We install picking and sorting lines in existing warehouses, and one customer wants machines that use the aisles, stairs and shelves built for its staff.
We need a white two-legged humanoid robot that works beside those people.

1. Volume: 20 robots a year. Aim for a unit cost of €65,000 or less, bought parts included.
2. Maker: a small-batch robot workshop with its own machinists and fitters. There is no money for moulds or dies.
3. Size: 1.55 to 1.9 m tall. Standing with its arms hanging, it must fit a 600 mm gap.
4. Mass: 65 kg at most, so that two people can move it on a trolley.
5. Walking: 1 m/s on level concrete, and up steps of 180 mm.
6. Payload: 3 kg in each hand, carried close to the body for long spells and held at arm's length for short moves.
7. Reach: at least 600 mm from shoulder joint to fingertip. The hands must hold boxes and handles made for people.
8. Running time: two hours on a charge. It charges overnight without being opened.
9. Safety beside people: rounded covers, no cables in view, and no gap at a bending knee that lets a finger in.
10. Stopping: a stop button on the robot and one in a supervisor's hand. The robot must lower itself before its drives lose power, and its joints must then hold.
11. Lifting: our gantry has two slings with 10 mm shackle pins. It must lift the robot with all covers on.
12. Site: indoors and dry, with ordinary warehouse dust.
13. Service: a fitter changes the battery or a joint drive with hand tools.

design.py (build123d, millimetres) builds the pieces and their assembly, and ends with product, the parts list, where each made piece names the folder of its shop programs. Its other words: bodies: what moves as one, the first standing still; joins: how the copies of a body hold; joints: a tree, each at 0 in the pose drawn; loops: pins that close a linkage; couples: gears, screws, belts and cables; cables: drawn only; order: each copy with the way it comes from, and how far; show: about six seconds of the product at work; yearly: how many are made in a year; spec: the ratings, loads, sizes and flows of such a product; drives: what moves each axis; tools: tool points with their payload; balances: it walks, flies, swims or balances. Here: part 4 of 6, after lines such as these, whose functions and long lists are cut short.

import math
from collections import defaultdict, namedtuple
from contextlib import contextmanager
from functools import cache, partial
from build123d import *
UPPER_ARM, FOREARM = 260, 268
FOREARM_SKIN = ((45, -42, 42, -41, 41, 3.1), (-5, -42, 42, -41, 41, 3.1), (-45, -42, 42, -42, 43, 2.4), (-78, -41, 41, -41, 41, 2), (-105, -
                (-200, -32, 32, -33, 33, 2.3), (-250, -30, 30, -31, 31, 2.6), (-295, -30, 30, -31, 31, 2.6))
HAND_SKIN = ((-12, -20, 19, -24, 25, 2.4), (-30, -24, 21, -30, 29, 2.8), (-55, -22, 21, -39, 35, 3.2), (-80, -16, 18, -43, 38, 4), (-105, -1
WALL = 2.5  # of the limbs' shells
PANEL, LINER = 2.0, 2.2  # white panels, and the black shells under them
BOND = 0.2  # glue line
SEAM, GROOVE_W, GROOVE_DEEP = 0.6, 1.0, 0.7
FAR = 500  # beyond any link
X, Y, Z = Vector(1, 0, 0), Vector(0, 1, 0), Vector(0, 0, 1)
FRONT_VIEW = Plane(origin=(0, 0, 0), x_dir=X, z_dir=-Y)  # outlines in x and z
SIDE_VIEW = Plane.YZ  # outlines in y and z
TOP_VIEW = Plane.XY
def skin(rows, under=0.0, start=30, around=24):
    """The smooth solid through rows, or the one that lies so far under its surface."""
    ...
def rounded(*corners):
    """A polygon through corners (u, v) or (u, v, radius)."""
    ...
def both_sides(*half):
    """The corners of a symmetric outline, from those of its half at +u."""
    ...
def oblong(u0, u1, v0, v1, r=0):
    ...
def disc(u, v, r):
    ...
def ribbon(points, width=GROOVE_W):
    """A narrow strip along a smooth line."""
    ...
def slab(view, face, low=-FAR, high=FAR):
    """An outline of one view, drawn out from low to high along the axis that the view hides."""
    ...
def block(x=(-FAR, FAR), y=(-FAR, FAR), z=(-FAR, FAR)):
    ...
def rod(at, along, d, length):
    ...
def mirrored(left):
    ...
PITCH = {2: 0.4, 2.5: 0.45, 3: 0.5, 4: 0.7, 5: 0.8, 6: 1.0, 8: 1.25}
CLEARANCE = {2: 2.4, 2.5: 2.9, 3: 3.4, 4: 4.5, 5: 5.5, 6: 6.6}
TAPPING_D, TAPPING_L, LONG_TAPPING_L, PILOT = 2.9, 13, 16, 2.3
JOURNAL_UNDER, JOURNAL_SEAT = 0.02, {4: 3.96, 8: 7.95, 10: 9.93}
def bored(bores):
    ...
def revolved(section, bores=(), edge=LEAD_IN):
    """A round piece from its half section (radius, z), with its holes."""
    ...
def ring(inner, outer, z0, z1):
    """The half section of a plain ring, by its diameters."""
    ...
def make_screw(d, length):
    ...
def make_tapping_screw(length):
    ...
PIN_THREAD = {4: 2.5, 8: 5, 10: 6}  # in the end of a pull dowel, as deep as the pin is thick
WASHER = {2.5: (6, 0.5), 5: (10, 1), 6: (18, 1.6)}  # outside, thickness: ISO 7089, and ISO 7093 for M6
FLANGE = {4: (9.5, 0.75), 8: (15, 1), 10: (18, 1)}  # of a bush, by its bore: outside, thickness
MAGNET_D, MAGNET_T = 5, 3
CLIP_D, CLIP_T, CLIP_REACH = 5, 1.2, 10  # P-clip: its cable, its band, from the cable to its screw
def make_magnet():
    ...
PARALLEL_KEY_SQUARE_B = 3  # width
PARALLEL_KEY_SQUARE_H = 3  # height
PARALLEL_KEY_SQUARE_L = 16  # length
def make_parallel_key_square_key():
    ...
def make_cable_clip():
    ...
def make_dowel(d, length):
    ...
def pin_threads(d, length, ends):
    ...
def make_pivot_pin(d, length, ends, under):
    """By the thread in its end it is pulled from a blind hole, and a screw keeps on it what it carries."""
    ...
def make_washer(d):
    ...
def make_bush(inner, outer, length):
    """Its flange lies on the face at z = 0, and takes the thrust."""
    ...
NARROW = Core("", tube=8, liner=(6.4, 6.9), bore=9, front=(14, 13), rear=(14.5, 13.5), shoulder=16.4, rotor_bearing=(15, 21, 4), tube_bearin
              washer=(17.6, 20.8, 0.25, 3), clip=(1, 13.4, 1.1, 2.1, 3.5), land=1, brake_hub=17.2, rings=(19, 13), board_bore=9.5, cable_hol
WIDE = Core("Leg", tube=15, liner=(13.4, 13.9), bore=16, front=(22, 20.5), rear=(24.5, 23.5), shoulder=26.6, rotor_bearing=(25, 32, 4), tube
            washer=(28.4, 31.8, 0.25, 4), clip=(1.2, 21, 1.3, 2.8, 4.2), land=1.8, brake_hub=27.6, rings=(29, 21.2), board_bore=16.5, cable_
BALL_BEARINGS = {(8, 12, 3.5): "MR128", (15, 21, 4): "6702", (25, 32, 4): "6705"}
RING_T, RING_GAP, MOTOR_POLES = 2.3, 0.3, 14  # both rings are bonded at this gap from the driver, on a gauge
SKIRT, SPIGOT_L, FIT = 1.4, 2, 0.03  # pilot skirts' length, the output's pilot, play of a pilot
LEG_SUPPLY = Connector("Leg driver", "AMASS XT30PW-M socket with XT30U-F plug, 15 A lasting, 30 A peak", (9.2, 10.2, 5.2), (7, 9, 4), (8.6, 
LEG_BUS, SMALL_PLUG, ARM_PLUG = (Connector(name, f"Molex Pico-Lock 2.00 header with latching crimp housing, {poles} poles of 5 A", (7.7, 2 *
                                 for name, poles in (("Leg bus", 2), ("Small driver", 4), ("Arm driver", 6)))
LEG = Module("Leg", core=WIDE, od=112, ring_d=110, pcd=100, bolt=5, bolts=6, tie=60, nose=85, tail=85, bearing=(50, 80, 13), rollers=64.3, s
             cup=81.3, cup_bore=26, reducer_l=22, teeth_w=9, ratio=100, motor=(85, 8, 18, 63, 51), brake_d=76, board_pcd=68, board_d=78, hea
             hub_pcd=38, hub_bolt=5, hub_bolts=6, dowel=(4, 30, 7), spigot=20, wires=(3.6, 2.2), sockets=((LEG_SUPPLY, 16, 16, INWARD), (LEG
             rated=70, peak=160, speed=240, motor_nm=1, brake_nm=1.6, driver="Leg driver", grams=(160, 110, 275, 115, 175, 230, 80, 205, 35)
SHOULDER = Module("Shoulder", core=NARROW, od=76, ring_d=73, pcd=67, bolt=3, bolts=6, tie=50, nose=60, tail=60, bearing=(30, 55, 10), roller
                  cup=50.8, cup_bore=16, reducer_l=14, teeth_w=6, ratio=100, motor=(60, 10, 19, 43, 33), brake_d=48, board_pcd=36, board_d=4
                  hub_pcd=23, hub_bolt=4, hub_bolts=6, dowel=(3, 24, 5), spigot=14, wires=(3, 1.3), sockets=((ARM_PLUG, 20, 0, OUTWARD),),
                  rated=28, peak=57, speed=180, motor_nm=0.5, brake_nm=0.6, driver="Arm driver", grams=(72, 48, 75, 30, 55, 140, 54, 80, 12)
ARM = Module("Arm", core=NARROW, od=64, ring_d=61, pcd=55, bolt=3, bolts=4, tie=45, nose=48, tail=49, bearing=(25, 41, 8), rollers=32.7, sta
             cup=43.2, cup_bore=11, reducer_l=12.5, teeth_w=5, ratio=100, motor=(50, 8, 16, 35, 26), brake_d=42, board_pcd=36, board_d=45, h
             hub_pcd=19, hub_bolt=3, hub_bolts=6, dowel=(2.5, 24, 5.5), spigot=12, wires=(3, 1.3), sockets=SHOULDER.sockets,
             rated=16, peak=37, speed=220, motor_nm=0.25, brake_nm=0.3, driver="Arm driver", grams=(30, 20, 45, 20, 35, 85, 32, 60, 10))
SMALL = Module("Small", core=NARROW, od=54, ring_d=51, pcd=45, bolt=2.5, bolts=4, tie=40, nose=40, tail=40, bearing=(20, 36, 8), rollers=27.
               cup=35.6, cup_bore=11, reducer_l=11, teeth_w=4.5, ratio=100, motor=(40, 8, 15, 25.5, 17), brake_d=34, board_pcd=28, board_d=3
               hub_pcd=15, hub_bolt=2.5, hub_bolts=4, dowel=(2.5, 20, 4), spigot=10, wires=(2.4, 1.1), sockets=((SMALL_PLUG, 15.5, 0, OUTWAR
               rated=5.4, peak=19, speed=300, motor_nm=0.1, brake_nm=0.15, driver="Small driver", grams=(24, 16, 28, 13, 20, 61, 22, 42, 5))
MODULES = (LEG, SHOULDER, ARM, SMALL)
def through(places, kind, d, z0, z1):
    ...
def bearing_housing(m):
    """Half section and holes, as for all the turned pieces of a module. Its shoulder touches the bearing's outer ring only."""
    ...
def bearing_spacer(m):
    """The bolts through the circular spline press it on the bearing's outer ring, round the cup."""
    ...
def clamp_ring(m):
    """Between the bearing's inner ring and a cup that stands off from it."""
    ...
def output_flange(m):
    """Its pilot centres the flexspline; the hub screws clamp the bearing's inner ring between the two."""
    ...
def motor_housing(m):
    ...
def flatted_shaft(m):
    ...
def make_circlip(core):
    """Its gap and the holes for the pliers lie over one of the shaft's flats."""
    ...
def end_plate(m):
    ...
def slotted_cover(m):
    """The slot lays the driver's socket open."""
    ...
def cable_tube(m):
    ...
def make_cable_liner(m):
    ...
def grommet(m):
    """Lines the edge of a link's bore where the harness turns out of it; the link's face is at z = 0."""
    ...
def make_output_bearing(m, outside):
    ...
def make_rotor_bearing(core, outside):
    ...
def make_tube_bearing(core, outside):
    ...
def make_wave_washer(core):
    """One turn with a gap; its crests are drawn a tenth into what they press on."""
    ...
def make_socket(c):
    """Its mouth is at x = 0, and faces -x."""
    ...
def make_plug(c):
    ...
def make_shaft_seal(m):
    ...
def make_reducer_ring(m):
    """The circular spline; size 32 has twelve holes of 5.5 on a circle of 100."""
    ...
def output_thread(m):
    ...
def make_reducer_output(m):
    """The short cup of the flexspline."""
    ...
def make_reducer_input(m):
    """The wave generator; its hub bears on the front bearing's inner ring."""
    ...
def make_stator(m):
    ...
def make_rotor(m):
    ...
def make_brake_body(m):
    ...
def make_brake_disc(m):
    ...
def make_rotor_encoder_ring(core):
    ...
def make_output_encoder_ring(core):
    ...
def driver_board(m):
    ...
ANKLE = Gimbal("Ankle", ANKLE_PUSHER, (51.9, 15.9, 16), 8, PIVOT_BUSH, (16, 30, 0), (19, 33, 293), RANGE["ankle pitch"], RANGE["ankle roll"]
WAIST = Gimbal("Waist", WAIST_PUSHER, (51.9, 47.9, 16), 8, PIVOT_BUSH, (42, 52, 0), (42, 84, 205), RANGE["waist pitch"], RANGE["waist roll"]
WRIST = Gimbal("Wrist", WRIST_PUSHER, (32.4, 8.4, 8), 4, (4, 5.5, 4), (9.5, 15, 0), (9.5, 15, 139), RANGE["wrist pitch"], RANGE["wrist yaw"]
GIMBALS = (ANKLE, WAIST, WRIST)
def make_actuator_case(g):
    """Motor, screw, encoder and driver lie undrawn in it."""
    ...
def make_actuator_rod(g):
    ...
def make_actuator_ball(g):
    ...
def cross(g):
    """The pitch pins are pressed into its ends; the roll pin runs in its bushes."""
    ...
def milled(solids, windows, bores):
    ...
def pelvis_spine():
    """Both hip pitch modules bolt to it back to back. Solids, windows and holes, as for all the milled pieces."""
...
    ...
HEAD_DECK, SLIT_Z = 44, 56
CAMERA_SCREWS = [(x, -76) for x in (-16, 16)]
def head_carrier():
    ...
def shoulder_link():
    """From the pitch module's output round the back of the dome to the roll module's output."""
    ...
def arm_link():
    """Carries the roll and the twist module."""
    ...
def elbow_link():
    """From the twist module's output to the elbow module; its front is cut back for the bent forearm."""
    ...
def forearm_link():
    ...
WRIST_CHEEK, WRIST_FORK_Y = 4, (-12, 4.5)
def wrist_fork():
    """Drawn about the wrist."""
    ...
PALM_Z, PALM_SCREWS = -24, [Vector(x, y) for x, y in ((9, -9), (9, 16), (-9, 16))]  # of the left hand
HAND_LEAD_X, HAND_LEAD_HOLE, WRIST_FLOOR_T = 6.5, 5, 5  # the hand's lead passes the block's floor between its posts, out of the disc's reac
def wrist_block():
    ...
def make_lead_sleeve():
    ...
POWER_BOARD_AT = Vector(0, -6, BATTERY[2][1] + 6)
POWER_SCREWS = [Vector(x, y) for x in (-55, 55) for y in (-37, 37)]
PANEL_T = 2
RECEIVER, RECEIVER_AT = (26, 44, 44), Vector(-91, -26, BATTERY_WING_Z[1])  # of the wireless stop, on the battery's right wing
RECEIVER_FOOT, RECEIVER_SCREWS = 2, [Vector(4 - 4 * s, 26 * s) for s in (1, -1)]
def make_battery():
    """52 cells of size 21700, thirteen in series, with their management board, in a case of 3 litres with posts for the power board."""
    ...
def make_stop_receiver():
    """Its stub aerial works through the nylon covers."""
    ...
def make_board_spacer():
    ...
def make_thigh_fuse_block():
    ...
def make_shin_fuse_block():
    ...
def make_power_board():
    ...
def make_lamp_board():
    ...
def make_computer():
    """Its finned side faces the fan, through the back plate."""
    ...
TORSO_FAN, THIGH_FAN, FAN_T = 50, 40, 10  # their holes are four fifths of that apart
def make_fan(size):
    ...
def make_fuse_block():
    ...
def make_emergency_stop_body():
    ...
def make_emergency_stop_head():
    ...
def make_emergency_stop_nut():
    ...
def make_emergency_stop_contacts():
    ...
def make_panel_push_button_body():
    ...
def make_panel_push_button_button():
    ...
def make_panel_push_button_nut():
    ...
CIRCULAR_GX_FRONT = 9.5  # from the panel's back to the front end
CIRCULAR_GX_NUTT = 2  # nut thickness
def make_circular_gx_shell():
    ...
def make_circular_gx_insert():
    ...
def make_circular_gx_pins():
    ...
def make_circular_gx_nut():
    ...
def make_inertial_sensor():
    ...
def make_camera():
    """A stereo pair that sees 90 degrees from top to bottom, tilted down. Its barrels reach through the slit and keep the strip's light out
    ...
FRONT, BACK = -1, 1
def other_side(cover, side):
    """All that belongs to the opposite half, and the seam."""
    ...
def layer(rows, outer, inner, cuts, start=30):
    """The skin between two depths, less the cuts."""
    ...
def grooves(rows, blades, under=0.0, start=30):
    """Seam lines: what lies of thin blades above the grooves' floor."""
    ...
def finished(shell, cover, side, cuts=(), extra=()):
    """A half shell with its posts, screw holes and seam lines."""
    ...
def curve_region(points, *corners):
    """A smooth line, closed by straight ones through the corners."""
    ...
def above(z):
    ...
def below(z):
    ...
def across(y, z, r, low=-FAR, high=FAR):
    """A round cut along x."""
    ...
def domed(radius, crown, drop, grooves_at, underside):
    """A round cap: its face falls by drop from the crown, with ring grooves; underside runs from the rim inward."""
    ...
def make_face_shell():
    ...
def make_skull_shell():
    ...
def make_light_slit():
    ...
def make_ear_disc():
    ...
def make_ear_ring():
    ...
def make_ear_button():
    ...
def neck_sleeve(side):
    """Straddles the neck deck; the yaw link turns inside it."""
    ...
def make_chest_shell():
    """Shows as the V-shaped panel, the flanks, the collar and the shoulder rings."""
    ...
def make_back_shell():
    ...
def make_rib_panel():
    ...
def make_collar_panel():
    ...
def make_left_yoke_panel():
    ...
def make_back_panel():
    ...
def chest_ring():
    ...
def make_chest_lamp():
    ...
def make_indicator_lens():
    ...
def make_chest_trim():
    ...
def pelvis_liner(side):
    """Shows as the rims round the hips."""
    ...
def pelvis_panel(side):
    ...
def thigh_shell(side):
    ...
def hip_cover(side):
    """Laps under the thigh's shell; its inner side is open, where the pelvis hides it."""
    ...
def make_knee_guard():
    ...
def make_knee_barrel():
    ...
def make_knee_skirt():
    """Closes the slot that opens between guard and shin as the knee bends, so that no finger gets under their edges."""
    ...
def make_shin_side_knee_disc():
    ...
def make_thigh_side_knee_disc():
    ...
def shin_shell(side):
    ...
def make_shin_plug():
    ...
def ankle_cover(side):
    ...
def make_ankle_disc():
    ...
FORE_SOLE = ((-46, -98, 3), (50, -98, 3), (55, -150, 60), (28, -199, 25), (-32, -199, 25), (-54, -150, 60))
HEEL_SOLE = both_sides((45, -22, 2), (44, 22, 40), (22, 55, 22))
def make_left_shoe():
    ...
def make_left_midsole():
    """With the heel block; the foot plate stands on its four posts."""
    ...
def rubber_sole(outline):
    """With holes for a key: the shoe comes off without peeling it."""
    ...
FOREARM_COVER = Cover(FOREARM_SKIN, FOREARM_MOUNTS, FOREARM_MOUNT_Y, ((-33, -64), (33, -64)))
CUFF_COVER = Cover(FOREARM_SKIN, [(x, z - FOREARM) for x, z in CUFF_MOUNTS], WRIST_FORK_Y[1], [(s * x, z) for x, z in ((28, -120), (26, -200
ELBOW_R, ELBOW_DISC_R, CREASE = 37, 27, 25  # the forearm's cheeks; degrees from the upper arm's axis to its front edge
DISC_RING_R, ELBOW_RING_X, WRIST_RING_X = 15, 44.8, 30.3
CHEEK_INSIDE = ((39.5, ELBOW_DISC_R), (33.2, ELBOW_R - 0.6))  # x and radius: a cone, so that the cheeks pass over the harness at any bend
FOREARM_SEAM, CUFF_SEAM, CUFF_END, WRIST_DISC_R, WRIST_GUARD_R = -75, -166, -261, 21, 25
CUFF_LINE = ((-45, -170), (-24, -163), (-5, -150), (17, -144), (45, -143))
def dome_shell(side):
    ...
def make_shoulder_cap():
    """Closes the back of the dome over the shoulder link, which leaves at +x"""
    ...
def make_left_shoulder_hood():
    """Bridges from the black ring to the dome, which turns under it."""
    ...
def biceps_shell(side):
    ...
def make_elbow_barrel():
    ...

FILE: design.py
def forearm_shell(side):
    top = above(-0.4) - across(0, 0, ELBOW_R - 0.6)
    crease = slab(FRONT_VIEW, oblong(-31.5, 31.5, -25 if side == FRONT else -9, 100, 12 if side == FRONT else 6))
    (x0, r0), (x1, r1) = CHEEK_INSIDE
    turned = lambda *corners: Solid.revolve(rounded(*corners), 360, Axis.X)
    over_link = block((-40, 40), (-20, 20), (-FAR, 0))  # the forearm's link lies there, and the harness never comes there
    room = turned((-x0 - 1.3, 0), (x0 + 1.3, 0), (x0 + 1.3, r0 - 2), (x1 - 0.7, r1 + 1), (0.7 - x1, r1 + 1), (-x0 - 1.3, r0 - 2)) & above(-20)
    cheeks = [turned((s * (x0 - 0.3), r0 - 0.5), (s * (x0 + 3.4), r0 - 0.5), (s * (x1 + 2.8), r1), (s * (x1 - 0.5), r1)) - over_link - other_side(FOREARM_COVER, side) for s in (1, -1)]
    with BuildPart() as shell:
        add(finished(layer(FOREARM_SKIN, 0, WALL, [other_side(FOREARM_COVER, side), below(FOREARM_SEAM + SEAM / 2)]), FOREARM_COVER, side, [crease]))
        add(cheeks)
        for cut in (top, room, across(0, 0, ELBOW_DISC_R)):
            add(cut, mode=Mode.SUBTRACT)
    return shell.part


def make_elbow_disc():
    r = ELBOW_DISC_R - BOND
    return domed(r, 46, 2.6, (9, DISC_RING_R), [(r, 40.2), (r - 1.7, 40.2), (r - 1.7, 41.9), (15, 43.5), (0, 44)])


@cache
def cuff_shell(side):
    cuts = [other_side(CUFF_COVER, side), above(FOREARM_SEAM - SEAM / 2), below(CUFF_END), across(0, -FOREARM, WRIST_DISC_R + 8, 0, FAR)]
    if side == FRONT:
        cuts.append(slab(FRONT_VIEW, rounded(*both_sides((25, CUFF_SEAM + 2), (14, CUFF_SEAM - 9, 10)))))
    else:
        cuts.append(slab(SIDE_VIEW, oblong(18, FAR, -FAR, 13 - FOREARM, 3)))  # for the hand bent back
    return finished(layer(FOREARM_SKIN, 0, WALL, cuts), CUFF_COVER, side, grooves(FOREARM_SKIN, [slab(SIDE_VIEW, ribbon(CUFF_LINE))]))


@cache
def wrist_sleeve(side):
    hem = Pos(0, 0, -FOREARM) * slab(SIDE_VIEW, rounded((-60, 2.5), (-22, 2.5, 4), (-7, -11, 6), (5, -11, 6), (16, 2, 10), (19.5, 12.5, 3), (60, 12.5), (60, -FAR), (-60, -FAR)))
    cuts = [other_side(CUFF_COVER, side), above(-234), hem, across(0, -FOREARM, WRIST_DISC_R - 5 + BOND, 0, FAR), block((15, FAR), z=(-FAR, (1.5 if side == FRONT else 7) - FOREARM))]
    return layer(FOREARM_SKIN, WALL + BOND, WALL + BOND + 1.8, cuts)


def make_cuff_insert():
    with BuildPart() as insert:
        add(block((-27, 27), (-FAR, -14), (CUFF_SEAM - 14, CUFF_SEAM + 7)))
        add(skin(FOREARM_SKIN, WALL + BOND), mode=Mode.INTERSECT)
        add(skin(FOREARM_SKIN, WALL + BOND + 1.8), mode=Mode.SUBTRACT)
    return insert.part


def make_wrist_disc():
    face, r = WRIST.cheek + WRIST_CHEEK, WRIST_DISC_R
    return domed(r, 32, 2.5, (9, DISC_RING_R), [(r, 27.6), (r - 5, 27.6), (r - 5, 25), (r - 8.5, face), (4, face), (4, face + 1), (0, face + 1)])


def make_wrist_guard():
    """Part of a ball about the wrist: it closes the gap under the cuff, and turns up inside the sleeve."""
    r, floor, post = WRIST_GUARD_R, PALM_Z + 5, -12 - BOND / 2
    ball = lambda radius: Rot(0, 0, 90) * Solid.make_sphere(radius)
    with BuildPart() as guard:
        add(slab(FRONT_VIEW, rounded(*both_sides((16, 2, 3), (16, -7, 6), (11, floor))), -FAR, post))
        add(ball(r), mode=Mode.INTERSECT)
        add(ball(r - 2) - block((-WRIST.low_lug - 2, WRIST.low_lug + 2), z=(-FAR, -6)), mode=Mode.SUBTRACT)
        add(slab(FRONT_VIEW, oblong(-2.5, 2.5, -2.5, 10, 2.4)), mode=Mode.SUBTRACT)  # to pull the roll pin
    return guard.part


def make_disc_ring():
    """The bright ring in a groove of the elbow's and the wrist's discs."""
    return revolved(ring(2 * DISC_RING_R - 0.9, 2 * DISC_RING_R + 0.9, 0, 1.2), edge=0)


# ================================================================ hand
# A finger points down from its knuckle, the back of the hand at +x. Drives and links
KNUCKLES = {"index": (-30, -93), "middle": (-11, -96), "ring": (8, -93), "little": (26, -85)}
PHALANX, FINGER_HALF = 38, 8.2
KEY = (PARALLEL_KEY_SQUARE_B, PARALLEL_KEY_SQUARE_H, PARALLEL_KEY_SQUARE_L)  # DIN 6885 B, as the knuckle's square shaft
KNUCKLE_LEVER, KNUCKLE_LEVER_Y = (4.5, 3, 13), (6, 8)  # a steel lever in each cheek takes the key's torque: half its head and its tail, its reach; its faces
HEAD_Y, LINK_Y, FORK_GAP = (-4.5, 2.2), (2.4, 4.4), 4.7  # the gearhead, the link beside it, and the fork round both
SERVO = (6, 6.5, 9.5, 36)  # half its thickness and width; where its body begins and ends
SERVO_PLAY, SERVO_SCREW, SERVO_FLOOR = 0.3, 18, 1.5  # in its pocket; from the axis to its M2 thread; under that screw's head
LINK_R, LINK_ANGLE = 6, 35
LINK_ROOT = Vector(-LINK_R, 0, 0).rotate(Axis.Y, LINK_ANGLE)
LINK_TIP = Vector(LINK_R, 0, 0).rotate(Axis.Y, -LINK_ANGLE)
LINK_L = (LINK_TIP - Z * PHALANX - LINK_ROOT).length
CONVERTER, CHANNEL_FLOOR = (9, 24, 10), -61  # lies in the channel across the palm
THUMB_AT, THUMB_LEAN, METACARPAL = Vector(-13, -27, -35), 38, 50
# Rubber pads are bonded on flats of the finger tips, the thumb and the palm
PAD_T, TIP_PAD, PALM_PAD = 1.5, (14, 10), (18, 34)
FINGER_PAD_AT, THUMB_PAD_AT, PALM_PAD_AT = (Pos(at) * Rot(0, lean - 90, 0) for at, lean in (((-10, 0, -31), 11), ((-7.3, 0, -20), -9), ((-17, 5, -63), -13)))
PROXIMAL = ((10, -9, 9, -8.6, 8.6, 4), (-8, -9.3, 9.3, -8.6, 8.6, 4), (-22, -8.8, 8.8, -8.3, 8.3, 3.4), (-48, -8.6, 8.6, -8.4, 8.4, 4))
DISTAL = ((-9, -8.4, 8.2, -8.2, 8.2, 3), (-20, -8.8, 7.4, -7.9, 7.9, 2.7), (-30, -11, 4, -7.5, 7.5, 2.4), (-38, -12.6, -0.2, -6.3, 6.3, 2.2), (-42, -11.6, -4, -3.8, 3.8, 2), (-43, -9.2, -6.8, -1.2, 1.2, 2))
THUMB_TIP = ((10, -9.4, 9.4, -9.2, 9.2, 3.6), (-7, -9.6, 9.6, -9.2, 9.2, 3.4), (-17, -9, 9, -9, 9, 2.6), (-25, -7.6, 7.4, -7.8, 7.8, 2.2), (-30, -4.6, 4, -4.6, 4.6, 2), (-31.5, -1.6, 1, -1.3, 1.3, 2))
BALL_OF_THUMB = ((66, -6, 6, -6, 6, 2.4), (52, -11, 10, -8.6, 8.6, 2.8), (30, -12, 12, -10, 10, 3), (10, -10, 10, -9.8, 9.8, 3.6))


def finger_bend(knuckle):
    """How far the link curls the outer joint, for a turn of the knuckle."""
    low, high = -5, 120
    for _ in range(40):
        bend = (low + high) / 2
        tip = (LINK_TIP.rotate(Axis.Y, bend) - Z * PHALANX).rotate(Axis.Y, knuckle)
        low, high = (bend, high) if (tip - LINK_ROOT).length < LINK_L else (low, bend)
    return bend


def servo_body():
    half, wide, start, end = SERVO
    return block((-half, half), (-wide, wide), (start, end))


def servo_pocket():
    """One screw draws the drive against the wall at -x."""
    half, wide, start, end = SERVO
    return block((-half, half + SERVO_PLAY), (-wide - SERVO_PLAY, wide + SERVO_PLAY), (start - 1, end + SERVO_PLAY)) + \
        rod((0, 0, SERVO_SCREW), -X, CLEARANCE[2], half + SERVO_FLOOR) + rod((-half - SERVO_FLOOR, 0, SERVO_SCREW), -X, 4.4, 10)


def make_finger_drive():
    """Micro motor, worm gearhead and angle sensor in one case."""
    with BuildPart() as case:
        add([servo_body(), slab(FRONT_VIEW, rounded((-8.2, -8.2, 8.2), (8.2, -8.2, 8.2), (8.2, 5, 6), (SERVO[0], SERVO[2]), (-SERVO[0], SERVO[2]), (-8.2, 5, 6)), *HEAD_Y)])
        add([rod(-10 * Y, Y, 6.1, 20), rod(LINK_ROOT - 10 * Y, Y, 2 + FIT, 20)] + [rod((s * SERVO[0], 0, SERVO_SCREW), X * -s, 2, 4.5) for s in (1, -1)], mode=Mode.SUBTRACT)
    return case.part


def make_finger_drive_hub():
    with BuildPart() as hub:
        add(revolved(ring(0, 6, *HEAD_Y), edge=0))
        Box(KEY[0] + 0.02, KEY[1] + 0.02, KEY[2], mode=Mode.SUBTRACT)
    return hub.part


def make_hand_converter():
    with BuildPart() as brick:
        Box(*CONVERTER, align=(Align.CENTER, Align.CENTER, Align.MIN))
        fillet(brick.edges().filter_by(Axis.Z), 1)
    return brick.part


def lever_outline(wider=0.0):
    head, tail, reach = (size + wider for size in KNUCKLE_LEVER)
    return rounded(*both_sides((head, head, head - 0.5), (head, -head, 3), (tail, -reach, 2)))


def lever_pocket(s):
    return slab(FRONT_VIEW, lever_outline(BOND / 2), *sorted((s * KNUCKLE_LEVER_Y[0], s * 20)))


def make_knuckle_lever():
    with BuildPart() as lever:
        with BuildSketch():
            add(lever_outline())
            Rectangle(KEY[0] + 0.06, KEY[1] + 0.06, mode=Mode.SUBTRACT)
        extrude(amount=KNUCKLE_LEVER_Y[1] - KNUCKLE_LEVER_Y[0], dir=Z)
    return lever.part


def knuckle_fork(driven=True):
    """What a phalanx loses to clear the gearhead and to turn about it; a driven fork takes the drive's square key and its levers."""
    half = (KEY[0] + BOND) / 2
    axle = [block((-half, half), z=(-half, half)), lever_pocket(1), lever_pocket(-1)] if driven else [rod(-20 * Y, Y, 3 + BOND, 40)]
    return [slab(FRONT_VIEW, rounded((-20, 20), (20, 20), (20, -8.9), (-3, -8.9), (-20, -16)), -FORK_GAP, FORK_GAP), slab(FRONT_VIEW, oblong(-20, 20, 0, 20) - disc(0, 0, 8.6)), *axle]


def pad_flat(place, size):
    return place * slab(TOP_VIEW, oblong(-size[0] / 2 - BOND, size[0] / 2 + BOND, -size[1] / 2 - 4, size[1] / 2 + 4), 0, 10)


def rubber_pad(size):
    with BuildPart() as pad:
        with BuildSketch():
            RectangleRounded(*size, 3)
        extrude(amount=PAD_T)
    return pad.part


def make_proximal_phalanx():
    with BuildPart() as phalanx:
        add(skin(PROXIMAL, 0, 30, 12))
        for cut in knuckle_fork() + [Pos(0, 0, -PHALANX) * Rot(180, 0, 0) * c for c in knuckle_fork(False)]:
            add(cut, mode=Mode.SUBTRACT)
        add(block((-FAR, 6.6), (LINK_Y[0] - 0.4, FORK_GAP), (-PHALANX, 0)), mode=Mode.SUBTRACT)  # the link's slot
    return phalanx.part


def make_distal_phalanx():
    with BuildPart() as phalanx:
        add(skin(DISTAL, 0, 30, 12))
        add(slab(FRONT_VIEW, rounded((-8.2, 8.2, 8.2), (8.2, 8.2, 8.2), (8.2, -4, 6), (5, -11), (-5, -11), (-8.2, -4, 6)), *HEAD_Y))
        add([rod(-10 * Y, Y, 3.3, 20), rod(LINK_TIP - 10 * Y, Y, 2 + BOND, 20), pad_flat(FINGER_PAD_AT, TIP_PAD)], mode=Mode.SUBTRACT)
        add(block(z=(-23, -22)) - skin(DISTAL, GROOVE_DEEP, 30, 12), mode=Mode.SUBTRACT)  # the last joint's crease
    return phalanx.part


def finger_link_bores():
    return through([Vector(), X * LINK_L], "ream", 2.03, LINK_Y[1] - LINK_Y[0], 0)


def make_finger_link():
    with BuildPart() as link:
        with BuildSketch():
            add(rounded((-2.4, -2.4, 2.4), (3, -2.4, 2), (5, -1.4, 2), (LINK_L - 5, -1.4, 2), (LINK_L - 3, -2.4, 2), (LINK_L + 2.4, -2.4, 2.4),
                        (LINK_L + 2.4, 2.4, 2.4), (LINK_L - 3, 2.4, 2), (LINK_L - 5, 1.4, 2), (5, 1.4, 2), (3, 2.4, 2), (-2.4, 2.4, 2.4)))
        extrude(amount=LINK_Y[1] - LINK_Y[0], dir=Z)
        add(bored(finger_link_bores()), mode=Mode.SUBTRACT)
    return link.part


def make_thumb_tip():
    with BuildPart() as tip:
        add(skin(THUMB_TIP, 0, 30, 12))
        for cut in knuckle_fork() + [pad_flat(THUMB_PAD_AT, TIP_PAD)]:
            add(cut, mode=Mode.SUBTRACT)
    return tip.part


# The thumb's root is drawn about its swing axis, reaching to -y; its drive lies along the metacarpal.
THUMB_KNUCKLE_AT = Pos(0, -7, -4) * Rot(-THUMB_LEAN, 0, 0) * Pos(0, 0, -METACARPAL) * Rot(0, 0, -90)
THUMB_DRIVE_AT = Rot(-90, 0, 0)


def make_thumb_root():
    with BuildPart() as root:
        add(THUMB_KNUCKLE_AT * skin(BALL_OF_THUMB, 0, 30, 12))
        add(slab(TOP_VIEW, rounded((-8, 8, 8), (8, 8, 8), (8, -15, 7), (-8, -15, 7)), -FINGER_HALF, FINGER_HALF))
        add(slab(TOP_VIEW, rounded((-20, 20), (20, 20), (20, -9), (-20, -9)), -FORK_GAP, FORK_GAP), mode=Mode.SUBTRACT)
        add(slab(TOP_VIEW, oblong(-20, 20, 0, 20) - disc(0, 0, 8.3), -14, 20), mode=Mode.SUBTRACT)
        add([above(FINGER_HALF), Box(KEY[0] + BOND, KEY[1] + BOND, KEY[2] + 2, mode=Mode.PRIVATE), THUMB_KNUCKLE_AT * servo_pocket()], mode=Mode.SUBTRACT)
        add(THUMB_KNUCKLE_AT * rod((0, 0, 32), -X, 6, 20), mode=Mode.SUBTRACT)  # for the drive's lead
        add(THUMB_DRIVE_AT * lever_pocket(-1), mode=Mode.SUBTRACT)
    return root.part


def knuckle_line(by=0.0):
    """All that lies beyond the knuckles."""
    steps = [(y + dy, z + by) for y, z in KNUCKLES.values() for dy in (-9.5, 9.5)]
    for k in range(1, len(steps) - 1, 2):
        steps[k], steps[k + 1] = (steps[k + 1][0], steps[k][1]), steps[k + 1]
    return slab(SIDE_VIEW, rounded((-60, steps[0][1]), *steps[1:-1], (60, steps[-1][1]), (60, -FAR), (-60, -FAR)))


def wrist_room():
    """What the wrist's disc sweeps over the back of the hand."""
    return slab(FRONT_VIEW, rounded((12, PALM_Z + 1), (18.4, -35), (40, -44.5), (40, PALM_Z + 1)))


@cache
def make_left_palm():
    x, y, z = THUMB_AT
    thumb_room = [slab(TOP_VIEW, rounded((-60, y + SERVO[2]), (x + 9.5, y + SERVO[2], 3), (x + 9.5, -36), (10, -60), (-60, -60)), z - 17, FAR),
                  slab(TOP_VIEW, rounded((-60, y + 13), (-7.6, y + 13, 3), (-7.6, -38), (4, -60), (-60, -60)), -FAR, z - 9)]
    with BuildPart() as palm:
        add(skin(HAND_SKIN, PANEL + BOND))
        for cut in (above(PALM_Z), wrist_room(), knuckle_line(SERVO[2] + 0.5), *thumb_room, [Pos(0, y, z) * servo_pocket() for y, z in KNUCKLES.values()],
                    Pos(THUMB_AT) * THUMB_DRIVE_AT * servo_pocket(), [rod(p + Z * PALM_Z, -Z, PILOT, 9) for p in PALM_SCREWS], pad_flat(PALM_PAD_AT, PALM_PAD),
                    block((-4, FAR), (-32, 28), (CHANNEL_FLOOR, -43)) + block((3, FAR), (-3, 3), (-50, 0)) + block((-14, 0), (9, 13), (-50, -35))):  # the leads' channels
            add(cut, mode=Mode.SUBTRACT)
    return palm.part


@cache
def make_left_hand_back():
    knuckles = slab(SIDE_VIEW, curve_region(((-50, -86), (-25, -94), (0, -93), (22, -86), (45, -76)), (45, -FAR), (-50, -FAR)))
    return layer(HAND_SKIN, 0, PANEL, [above(PALM_Z - 1), wrist_room(), knuckles, block((-FAR, 6.5))])


# ================================================================ the sizes, halves and hands of the pieces above
def make_leg_bearing_housing():
    return revolved(*bearing_housing(LEG))


def make_leg_bearing_spacer():
    return revolved(*bearing_spacer(LEG))


def make_leg_clamp_ring():
    return clamp_ring(LEG)


def make_arm_clamp_ring():
    return clamp_ring(ARM)


def make_leg_output_flange():
    return revolved(*output_flange(LEG))


def make_leg_motor_housing():
    return revolved(*motor_housing(LEG))


def make_leg_rotor_shaft():
    return flatted_shaft(LEG)


def make_leg_end_plate():
    return revolved(*end_plate(LEG))


def make_leg_module_cover():
    return slotted_cover(LEG)


def make_leg_cable_tube():
    return cable_tube(LEG)


def make_leg_grommet():
    return grommet(LEG)


def make_leg_driver():
    return driver_board(LEG)


def make_shoulder_bearing_housing():
    return revolved(*bearing_housing(SHOULDER))


def make_shoulder_bearing_spacer():
    return revolved(*bearing_spacer(SHOULDER))


def make_shoulder_output_flange():
    return revolved(*output_flange(SHOULDER))


def make_shoulder_motor_housing():
    return revolved(*motor_housing(SHOULDER))


def make_shoulder_rotor_shaft():
    return flatted_shaft(SHOULDER)


def make_shoulder_end_plate():
    return revolved(*end_plate(SHOULDER))


def make_shoulder_module_cover():
    return slotted_cover(SHOULDER)


def make_shoulder_cable_tube():
    return cable_tube(SHOULDER)


def make_shoulder_grommet():
    return grommet(SHOULDER)


def make_arm_bearing_housing():
    return revolved(*bearing_housing(ARM))


def make_arm_bearing_spacer():
    return revolved(*bearing_spacer(ARM))


def make_arm_output_flange():
    return revolved(*output_flange(ARM))


def make_arm_motor_housing():
    return revolved(*motor_housing(ARM))


def make_arm_rotor_shaft():
    return flatted_shaft(ARM)


def make_arm_end_plate():
    return revolved(*end_plate(ARM))


def make_arm_module_cover():
    return slotted_cover(ARM)


def make_arm_cable_tube():
    return cable_tube(ARM)


def make_arm_grommet():
    return grommet(ARM)


def make_arm_driver():
    return driver_board(ARM)


def make_small_bearing_housing():
    return revolved(*bearing_housing(SMALL))


def make_small_bearing_spacer():
    return revolved(*bearing_spacer(SMALL))


def make_small_output_flange():
    return revolved(*output_flange(SMALL))


def make_small_motor_housing():
    return revolved(*motor_housing(SMALL))


def make_small_rotor_shaft():
    return flatted_shaft(SMALL)


def make_small_end_plate():
    return revolved(*end_plate(SMALL))


def make_small_module_cover():
    return slotted_cover(SMALL)


def make_small_cable_tube():
    return cable_tube(SMALL)


def make_small_grommet():
    return grommet(SMALL)


def make_small_driver():
    return driver_board(SMALL)


def make_chest_ring():
    return revolved(*chest_ring())


def make_pelvis_spine():
    return milled(*pelvis_spine())


def make_pelvis_deck():
    return milled(*pelvis_deck())


def make_hip_yoke():
    (yoke, lever), windows, bores = hip_yoke()
    with BuildPart() as root:
        add([block((0, YOKE_T / 2)), lever])
        fillet(root.faces().sort_by(Axis.X).filter_by(Axis.X)[1].inner_wires()[0].edges(), LEVER_ROOT)
        add(Solid.extrude(yoke.faces().sort_by(Axis.X)[0], X * FAR), mode=Mode.INTERSECT)
    return milled([yoke, root.part], windows, bores)


def make_hip_crank():
    return milled(*hip_crank())


def make_hip_rod():
    return milled(*hip_rod())


def make_thigh_tie():
    return milled(*thigh_tie())


def make_thigh_web():
    return milled(*thigh_web())


def make_thigh_bridge():
    return milled(*thigh_bridge())


def make_knee_link():
    return milled(*knee_link())


def make_shin_link():
    return milled(*shin_link())


def make_shin_fork():
    return milled(*shin_fork())


def make_foot_bracket():
    return milled(*foot_bracket())


def make_foot_plate():
    return milled(*foot_plate())


def make_waist_base():
    return milled(*waist_base())


def make_waist_fork():
    return milled(*waist_fork())


def make_torso_side():
    return milled(*torso_side())


def make_back_plate():
    return milled(*back_plate())


def make_neck_deck():
    return milled(*neck_deck())


def make_neck_link():
    return milled(*neck_link())


def make_head_carrier():
    return milled(*head_carrier())


def make_shoulder_link():
    return milled(*shoulder_link())


def make_arm_link():
    return milled(*arm_link())


def make_elbow_link():
    return milled(*elbow_link())


def make_forearm_link():
    return milled(*forearm_link())


def make_wrist_fork():
    return milled(*wrist_fork())


def make_wrist_block():
    return milled(*wrist_block())


def make_front_thigh_plate():
    return milled(*thigh_plate(False))


def make_rear_thigh_plate():
    return milled(*thigh_plate(True))


def make_ankle_cross():
    return milled(*cross(ANKLE))


def make_waist_cross():
    return milled(*cross(WAIST))


def make_wrist_cross():
    return milled(*cross(WRIST))


def make_front_neck_sleeve():
    return neck_sleeve(FRONT)


def make_front_pelvis_liner():
    return pelvis_liner(FRONT)


def make_front_pelvis_panel():
    return pelvis_panel(FRONT)


def make_front_shin_shell():
    return shin_shell(FRONT)


def make_front_ankle_cover():
    return ankle_cover(FRONT)


def make_front_biceps_shell():
    return biceps_shell(FRONT)


def make_front_forearm_shell():
    return forearm_shell(FRONT)


def make_left_front_thigh_shell():
    return thigh_shell(FRONT)


def make_right_front_thigh_shell():
    return mirrored(thigh_shell(FRONT))


def make_left_front_hip_cover():
    return hip_cover(FRONT)


def make_right_front_hip_cover():
    return mirrored(hip_cover(FRONT))


def make_left_front_dome_shell():
    return dome_shell(FRONT)


def make_right_front_dome_shell():
    return mirrored(dome_shell(FRONT))


def make_left_front_cuff_shell():
    return cuff_shell(FRONT)


def make_right_front_cuff_shell():
    return mirrored(cuff_shell(FRONT))


def make_left_front_wrist_sleeve():
    return wrist_sleeve(FRONT)


def make_right_front_wrist_sleeve():
    return mirrored(wrist_sleeve(FRONT))


def make_back_neck_sleeve():
    return neck_sleeve(BACK)


def make_back_pelvis_liner():
    return pelvis_liner(BACK)


def make_back_pelvis_panel():
    return pelvis_panel(BACK)


def make_back_shin_shell():
    return shin_shell(BACK)


def make_back_ankle_cover():
    return ankle_cover(BACK)


def make_back_biceps_shell():
    return biceps_shell(BACK)


def make_back_forearm_shell():
    return forearm_shell(BACK)


def make_left_back_thigh_shell():
    return thigh_shell(BACK)


def make_right_back_thigh_shell():
    return mirrored(thigh_shell(BACK))


def make_left_back_hip_cover():
    return hip_cover(BACK)


def make_right_back_hip_cover():
    return mirrored(hip_cover(BACK))


def make_left_back_dome_shell():
    return dome_shell(BACK)


def make_right_back_dome_shell():
    return mirrored(dome_shell(BACK))


def make_left_back_cuff_shell():
    return cuff_shell(BACK)


def make_right_back_cuff_shell():
    return mirrored(cuff_shell(BACK))


def make_left_back_wrist_sleeve():
    return wrist_sleeve(BACK)


def make_right_back_wrist_sleeve():
    return mirrored(wrist_sleeve(BACK))


def make_right_yoke_panel():
    return mirrored(make_left_yoke_panel())


def make_right_shoulder_hood():
    return mirrored(make_left_shoulder_hood())


def make_right_shoe():
    return mirrored(make_left_shoe())


def make_right_midsole():
    return mirrored(make_left_midsole())


def make_right_palm():
    return mirrored(make_left_palm())


def make_right_hand_back():
    return mirrored(make_left_hand_back())


def make_tip_pad():
    return rubber_pad(TIP_PAD)


def make_palm_pad():
    return rubber_pad(PALM_PAD)


def make_fore_sole():
    return rubber_sole(FORE_SOLE)


def make_heel_sole():
    return rubber_sole(HEEL_SOLE)


# ================================================================ list of pieces
WHITE, BLACK, ANODISED = "glossy white paint", "black paint", "black anodised aluminium"
ALUMINIUM, HARD_ALUMINIUM = "aluminium 6061-T6", "aluminium 7075-T6"
pieces, makers = {}, {}


def made(material, finish, *makes, **more):
    for make in makes:
        folder = make.__name__[len("make_"):]
        name = folder.replace("_", " ").capitalize()
        pieces[name], makers[name] = {"folder": folder, "material": material, "finish": finish, **more}, make


def bought(name, make, sold_as, material=None, finish=None, grams=None, threads=()):
    pieces[name], makers[name] = {"bought": sold_as}, make
    if material:
        pieces[name].update(material=material, finish=finish, grams=grams)
    if threads:
        pieces[name]["threads"] = list(threads)
    return name


def thread(at, along, d, depth, male=False, pitch=None):
    return {"male": male, "d": d, "pitch": pitch or PITCH[d], "from": list(Vector(at)), "to": list(Vector(at) + along * depth)}


made(ALUMINIUM, ANODISED, make_leg_bearing_housing, make_shoulder_bearing_housing, make_arm_bearing_housing, make_small_bearing_housing,
     make_leg_motor_housing, make_shoulder_motor_housing, make_arm_motor_housing, make_small_motor_housing,
     make_leg_module_cover, make_shoulder_module_cover, make_arm_module_cover, make_small_module_cover)
made(HARD_ALUMINIUM, "aluminium", make_leg_bearing_spacer, make_shoulder_bearing_spacer, make_arm_bearing_spacer, make_small_bearing_spacer,
     make_leg_output_flange, make_shoulder_output_flange, make_arm_output_flange, make_small_output_flange,
     make_leg_rotor_shaft, make_shoulder_rotor_shaft, make_arm_rotor_shaft, make_small_rotor_shaft,
     make_leg_end_plate, make_shoulder_end_plate, make_arm_end_plate, make_small_end_plate)
made("stainless steel 304", "stainless steel", make_leg_cable_tube, make_shoulder_cable_tube, make_arm_cable_tube, make_small_cable_tube)
made("stainless steel 304", "blackened steel", make_finger_link)
made("stainless spring steel 301", "blackened steel", make_knuckle_lever)
made("structural steel S355", "steel", make_leg_clamp_ring, make_arm_clamp_ring)
made("FR4", "green plastic", make_leg_driver, make_arm_driver, make_small_driver, make_power_board, make_lamp_board, make_thigh_fuse_block, make_shin_fuse_block)
made(HARD_ALUMINIUM, ANODISED, make_pelvis_spine, make_pelvis_deck, make_hip_yoke, make_hip_crank, make_hip_rod, make_front_thigh_plate, make_rear_thigh_plate, make_thigh_tie, make_thigh_web, make_thigh_bridge,
     make_shin_fork, make_ankle_cross, make_foot_bracket, make_foot_plate, make_waist_base, make_waist_cross, make_waist_fork, make_torso_side, make_back_plate, make_neck_deck,
     make_wrist_fork, make_wrist_cross, make_wrist_block, make_knee_link, make_shin_link, make_shoulder_link, make_arm_link, make_elbow_link, make_forearm_link)
made(ALUMINIUM, ANODISED, make_neck_link, make_head_carrier)
made("PA12", WHITE, make_face_shell, make_skull_shell, make_ear_ring, make_ear_button, make_rib_panel, make_collar_panel, make_left_yoke_panel, make_right_yoke_panel, make_back_panel,
     make_front_pelvis_panel, make_back_pelvis_panel, make_left_front_thigh_shell, make_left_back_thigh_shell, make_right_front_thigh_shell, make_right_back_thigh_shell,
     make_knee_guard, make_front_shin_shell, make_back_shin_shell, make_left_midsole, make_right_midsole,
     make_left_front_dome_shell, make_left_back_dome_shell, make_right_front_dome_shell, make_right_back_dome_shell, make_shoulder_cap, make_left_shoulder_hood, make_right_shoulder_hood,
     make_front_forearm_shell, make_back_forearm_shell, make_left_front_cuff_shell, make_left_back_cuff_shell, make_right_front_cuff_shell, make_right_back_cuff_shell,
     make_left_hand_back, make_right_hand_back)
made("PA12", WHITE, make_left_shoe, make_right_shoe, make_front_biceps_shell, make_back_biceps_shell, inside=BLACK)
made("PA12", BLACK, make_ear_disc, make_front_neck_sleeve, make_back_neck_sleeve, make_chest_shell, make_back_shell, make_front_pelvis_liner, make_back_pelvis_liner,
     make_left_front_hip_cover, make_left_back_hip_cover, make_right_front_hip_cover, make_right_back_hip_cover, make_knee_barrel, make_knee_skirt, make_shin_side_knee_disc, make_thigh_side_knee_disc,
     make_shin_plug, make_front_ankle_cover, make_back_ankle_cover, make_ankle_disc, make_elbow_barrel, make_elbow_disc, make_cuff_insert,
     make_left_front_wrist_sleeve, make_left_back_wrist_sleeve, make_right_front_wrist_sleeve, make_right_back_wrist_sleeve, make_wrist_disc, make_wrist_guard,
     make_left_palm, make_right_palm, make_proximal_phalanx, make_distal_phalanx, make_thumb_root, make_thumb_tip)
made("PA12", "black plastic", make_leg_grommet, make_shoulder_grommet, make_arm_grommet, make_small_grommet)
made("resin", "#8fe3ff plastic", make_light_slit)
made("resin", "#2f9bff plastic", make_chest_lamp, make_indicator_lens)
made("resin", "silver paint", make_disc_ring)
made("aluminium 5052-H32", "aluminium", make_chest_trim)
made(ALUMINIUM, "aluminium", make_chest_ring)
made("rubber NBR", "black rubber", make_fore_sole, make_heel_sole, make_tip_pad, make_palm_pad)

for m in MODULES:
    bearing = "crossed roller bearing {} x {} x {}".format(*m.bearing)
    gears = f"strain wave reducer, short cup set, {m.cup} mm, {m.ratio}:1"
    motor = f"frameless torque motor {m.stator_d} x {m.stack}, {MOTOR_POLES} poles, 48 V, {m.motor_nm} N m"
    brake = f"flat spring-applied brake {m.brake_d} mm, 48 V, {m.brake_nm} N m"
    for (part, make, sold_as, finish), grams in zip((
            ("bearing outer ring", partial(make_output_bearing, m, True), bearing, "steel"), ("bearing inner ring", partial(make_output_bearing, m, False), bearing, "steel"),
            ("reducer ring", partial(make_reducer_ring, m), gears, "blackened steel"), ("reducer output", partial(make_reducer_output, m), gears, "steel"),
            ("reducer input", partial(make_reducer_input, m), gears, "steel"), ("stator", partial(make_stator, m), motor, "copper"), ("rotor", partial(make_rotor, m), motor, "steel"),
            ("brake", partial(make_brake_body, m), brake, "blackened steel"), ("brake disc", partial(make_brake_disc, m), brake, "steel")), m.grams):
        taps = [thread(p + Z * m.reducer_z, Z, m.hub_bolt, output_thread(m)) for p in m.hub_places if part == "reducer output"]
        bought(f"{m.name} {part}", make, sold_as, "steel", finish, grams, taps)
    bought(f"{m.name} seal", partial(make_shaft_seal, m), f"shaft seal {m.flange_d} x {m.seal_d} x 2.5", "rubber NBR", "black rubber", round(m.seal_d / 20, 1))
    bought(f"{m.name} cable liner", partial(make_cable_liner, m), f"thin-walled nylon tube {m.core.liner[0]} x {m.core.liner[1]}, cut to length", "PA12", "white plastic", round(m.length * m.core.tube / 1400, 1))
for c in (LEG_SUPPLY, LEG_BUS, ARM_PLUG, SMALL_PLUG):
    for part, make in (("socket", make_socket), ("plug", make_plug)):
        bought(f"{c.name} {part}", partial(make, c), c.kind, "PA6", "black plastic", round(math.prod(c.socket) / 500, 1))


def core_part(core, name):
    return f"{core.name} {name}".strip().capitalize()


def ring_grams(inner, outer, width, density):
    return round(density * math.pi / 4000 * (outer ** 2 - inner ** 2) * width, 1)


for c in (NARROW, WIDE):
    for use, make, size in (("rotor", make_rotor_bearing, c.rotor_bearing), ("tube", make_tube_bearing, c.tube_bearing)):
        for part, outside, density in (("outer", True, 3.4), ("inner", False, 1.8)):
            bought(core_part(c, f"{use} bearing {part} ring"), partial(make, c, outside), "sealed ball bearing {}-2RS, {} x {} x {}".format(BALL_BEARINGS[size], *size), "steel", "steel", ring_grams(*size, density))
    spring = bought(core_part(c, "wave washer"), partial(make_wave_washer, c), "wave spring washer {} x {} x {}, {} waves, 1.5 high, 15 N at 0.6".format(*c.washer), "spring steel", "blackened steel", ring_grams(*c.washer[:3], 7.8))
    pieces[spring]["flexible"] = True
    spring = bought(core_part(c, "rotor circlip"), partial(make_circlip, c), "shaft circlip DIN 471 {} x {}, groove {} x {}".format(c.front[0], *c.clip), "spring steel", "blackened steel",
                    ring_grams(c.clip[1], c.clip[1] + 2 * c.clip[3], c.clip[0], 7))
    pieces[spring]["flexible"] = True
    for use, make, size, magnet in (("rotor", make_rotor_encoder_ring, (c.rear[0], c.rings[0], RING_T), f"N40SH, {MOTOR_POLES} radial poles"),
                                    ("output", make_output_encoder_ring, (c.tube, c.rings[1], RING_T), "N48SH, magnetised across its diameter")):
        bought(core_part(c, f"{use} encoder ring"), partial(make, c), "magnetic encoder ring {} x {} x {}, {}".format(*size, magnet), "neodymium", "nickel", ring_grams(*size, 7.5))
for g in GIMBALS:
    p = g.pusher
    kind = "roller screw servo actuator with holding brake and" if p.screw == "roller" else "self-locking lead screw servo actuator with"
    sold_as = f"{kind} rod ends, 48 V, {p.newtons[1]} N, stroke {g.stroke[1] - g.stroke[0]}, {g.length:.0f} between eyes"
    bought(f"{g.name} actuator", partial(make_actuator_case, g), sold_as, "aluminium", "dark grey paint", p.grams[0])
    bought(f"{g.name} push rod", partial(make_actuator_rod, g), sold_as, "steel", "steel", p.grams[1])
    bought(f"{g.name} rod end ball", partial(make_actuator_ball, g), sold_as, "steel", "steel", round(p.ball[0] ** 3 / 300, 1))
FINGER_SERVO = "micro bus servo with slow worm gearhead, 12 V, 1.1 N m"
bought("Finger drive", make_finger_drive, FINGER_SERVO, "steel", BLACK, 19, [thread((s * SERVO[0], 0, SERVO_SCREW), X * -s, 2, 4.5) for s in (1, -1)])
bought("Finger drive hub", make_finger_drive_hub, FINGER_SERVO, "steel", "steel", 1)
bought("Hand converter", make_hand_converter, "potted DC converter, 48 V to 12 V, 2 A", "epoxy", "black plastic", 5)
bought("Force sensor", make_force_sensor, f"six-axis force sensor {SENSOR_D} x 20, 3000 N, 200 N m, 48 V, CAN, axial lead", "aluminium", ANODISED, 200,
       [thread(p + Z * SENSOR_Z[0], Z, 5, SENSOR_Z[1] - SENSOR_Z[0]) for p in SENSOR_SCREWS])
bought("Battery", make_battery, "lithium-ion battery 48 V 18 Ah, 13S4P of 21700 cells, 60 A lasting and 120 A for 10 s, in a hard case, with protection board, thermistor, soft start, switch input and guarded charge port", "lithium-ion cells", "dark grey plastic", 5000,
       [thread(at + p, -Z, 3, 8) for at, screws in ((POWER_BOARD_AT, POWER_SCREWS), (RECEIVER_AT, RECEIVER_SCREWS)) for p in screws] + [thread((SIDE_PLATE[0], y, z), -X, 4, 8) for y, z in BATTERY_SCREWS])
bought("Stop receiver", make_stop_receiver, "wireless emergency stop receiver, 12 V 1.5 W, with two-channel button input, one instant and two delayed safety contacts; sold with its hand-held sender",
       "ABS", "yellow plastic", 70)
bought("Computer", make_computer, "embedded computer with heat sink, 12 V 40 W, six CAN ports, Ethernet, Wi-Fi with built-in aerial", "aluminium", "aluminium", 420,
       [thread((x, BACK_PLATE_Y[0], z), -Y, 3, 8) for x, z in COMPUTER_SCREWS])
bought("Fan", partial(make_fan, TORSO_FAN), "axial fan 50 x 50 x 10, 12 V 1.2 W, 18 m3/h", "PBT", "black plastic", 18)
bought("Thigh fan", partial(make_fan, THIGH_FAN), "axial fan 40 x 40 x 10, 48 V 2 W, 16 m3/h", "PBT", "black plastic", 14)
bought("Wrist fuse block", make_fuse_block, "potted branch of the harness, with fuses of 3 x 2 A for its thin leads, 63 V, and the bus' 120 ohm terminator", "epoxy", "black plastic", 4)
bought("Lead sleeve", make_lead_sleeve, f"nylon sleeve 3.2 x {HAND_LEAD_HOLE} x {WRIST_FLOOR_T}", "PA6", "black plastic", 0.1)
bought("Board spacer", make_board_spacer, f"nylon spacer 3.2 x 6 x {BLOCK_SPACER}", "PA6", "white plastic", 0.1)
STOP_BUTTON = "emergency stop button 16 mm, 30 mm head, twist release, 2 NC"
bought("Stop button", make_emergency_stop_body, STOP_BUTTON, "PA6", "black plastic", 5, [thread((0, 0, -9.5), Z, 16, 9, True, 1)])
bought("Stop button head", make_emergency_stop_head, STOP_BUTTON, "PA6", "red plastic", 6)
bought("Stop button nut", make_emergency_stop_nut, STOP_BUTTON, "PA6", "grey plastic", 1.5, [thread((0, 0, -5.9), Z, 16, 3.9, False, 1)])
bought("Stop button contacts", make_emergency_stop_contacts, STOP_BUTTON, "PA6", "grey plastic", 5)
POWER_BUTTON = "panel push button 12 mm, latching, flush, 2 A"
bought("Power button", make_panel_push_button_body, POWER_BUTTON, "stainless steel 304", "stainless steel", 5, [thread((0, 0, 0), -Z, 12, 12, True, 0.75)])
bought("Power button plunger", make_panel_push_button_button, POWER_BUTTON, "stainless steel 304", "stainless steel", 0.8)
bought("Power button nut", make_panel_push_button_nut, POWER_BUTTON, "nickel brass", "nickel", 1.1, [thread((0, 0, -PANEL_T), -Z, 12, 3, False, 0.75)])
CHARGE_SOCKET = "GX aviation connector, 12 mm panel socket, 2 pins, 125 V, 5 A"
bought("Charge socket", make_circular_gx_shell, CHARGE_SOCKET, "zinc alloy, nickel plated", "nickel", 5.2, [thread((0, 0, 0), Z, 12, CIRCULAR_GX_FRONT, True, 1)])
bought("Charge socket insert", make_circular_gx_insert, CHARGE_SOCKET, "phenolic", "black plastic", 0.6)
bought("Charge socket pins", make_circular_gx_pins, CHARGE_SOCKET, "brass, silver plated", "brass", 0.2)
bought("Charge socket nut", make_circular_gx_nut, CHARGE_SOCKET, "brass, nickel plated", "nickel", 1, [thread((0, 0, PANEL_T), Z, 12, CIRCULAR_GX_NUTT, False, 1)])
bought("Inertial sensor", make_inertial_sensor, "inertial measurement unit, 48 V 0.5 W, CAN", "aluminium", "aluminium", 9)
bought("Camera", make_camera, "wide-angle stereo camera with light strip and blue-mirrored lens windows, 12 V 4 W", "aluminium", "#8fe3ff plastic", 60, [thread((*p, HEAD_DECK), Z, 3, 7) for p in CAMERA_SCREWS])
bought("Tapping screw", partial(make_tapping_screw, TAPPING_L), f"TAPPING {TAPPING_D}x{TAPPING_L}")
bought("Long tapping screw", partial(make_tapping_screw, LONG_TAPPING_L), f"TAPPING {TAPPING_D}x{LONG_TAPPING_L}")
bought("Key", make_parallel_key_square_key, "square-ended parallel key DIN6885 B {} x {} x {}, steel C45".format(*KEY), "steel C45", "bright steel", 1.1)
bought("Magnet", make_magnet, f"MAGNET {MAGNET_D}x{MAGNET_T}")
bought("Cable clip", make_cable_clip, f"nylon P-clip {CLIP_D} mm, 10 wide, M4, black", "PA6", "black plastic", 0.6)


def screw(d, length):
    """Class 12.9; in metal threads, with medium threadlocker."""
    return bought(f"Screw M{d}x{length}", partial(make_screw, d, length), f"ISO4762 M{d}x{length}")


def dowel(d, length):
    return bought(f"Dowel {d}x{length}", partial(make_dowel, d, length), f"hardened dowel pin {d} m6 x {length}, steel, ISO 8734",
                  "hardened steel, 60 HRC", "ground steel", round(0.0062 * d * d * length, 1))


def pivot_pin(d, length, ends=1, in_bush=True):
    if in_bush:
        sold_as = f"hardened, ground precision shaft {d} f7 x {length}, one end tapped M{PIN_THREAD[d]}"
    else:
        sold_as = f"hardened pull dowel pin {d} m6 x {length}, steel, DIN 7979 D" if ends == 1 else f"hardened, ground shaft {d} m6 x {length}, both ends tapped M{PIN_THREAD[d]}"
    return bought(f"Pivot pin {d}x{length:g}", partial(make_pivot_pin, d, length, ends, JOURNAL_UNDER * in_bush), sold_as, "hardened steel, 60 HRC", "ground steel",
                  round(0.0062 * d * d * (length - 0.4 * d * ends), 1), [thread(tap.at, tap.along, tap.d, tap.depth) for tap in pin_threads(d, length, ends)])


def washer(d):
    return bought(f"Washer M{d}", partial(make_washer, d), "washer M{}, {} x {}, captive on its screw".format(d, *WASHER[d]), "steel", "zinc steel", round(0.005 * WASHER[d][0] ** 2 * WASHER[d][1], 1))


def bush(bore, outside, length):
    return bought(f"Bush {bore}x{length}", partial(make_bush, bore, outside, length), f"wrapped composite flanged bush {bore} x {outside} x {length}, flange {FLANGE[bore][0]}",
                  "mild steel strip with sintered bronze and PTFE lining", "tin-plated steel", round(0.008 * (outside ** 2 - bore ** 2) * length, 1))


# ================================================================ putting it together
places, bodies = defaultdict(list), defaultdict(list)
joins, joints, loops, couples, drives, tools, cables, order = [], [], [], [], [], [], [], []
benches = [order]  # the steps of the product, then those of the groups being built aside
links = {}
HERE, HALF_TURN = Location(), Rot(0, 180, 0)
SIDES = {"left": 1, "right": -1}


def listed(vector):
    return [round(v, 4) for v in vector]


@contextmanager
def group(name):
    benches.append([])
    yield "@" + name
    order.append({"group": name, "steps": benches.pop()})


def join(kind, copies, to):
    joins.extend([copy, to, kind] for copy in ([copies] if isinstance(copies, str) else copies))
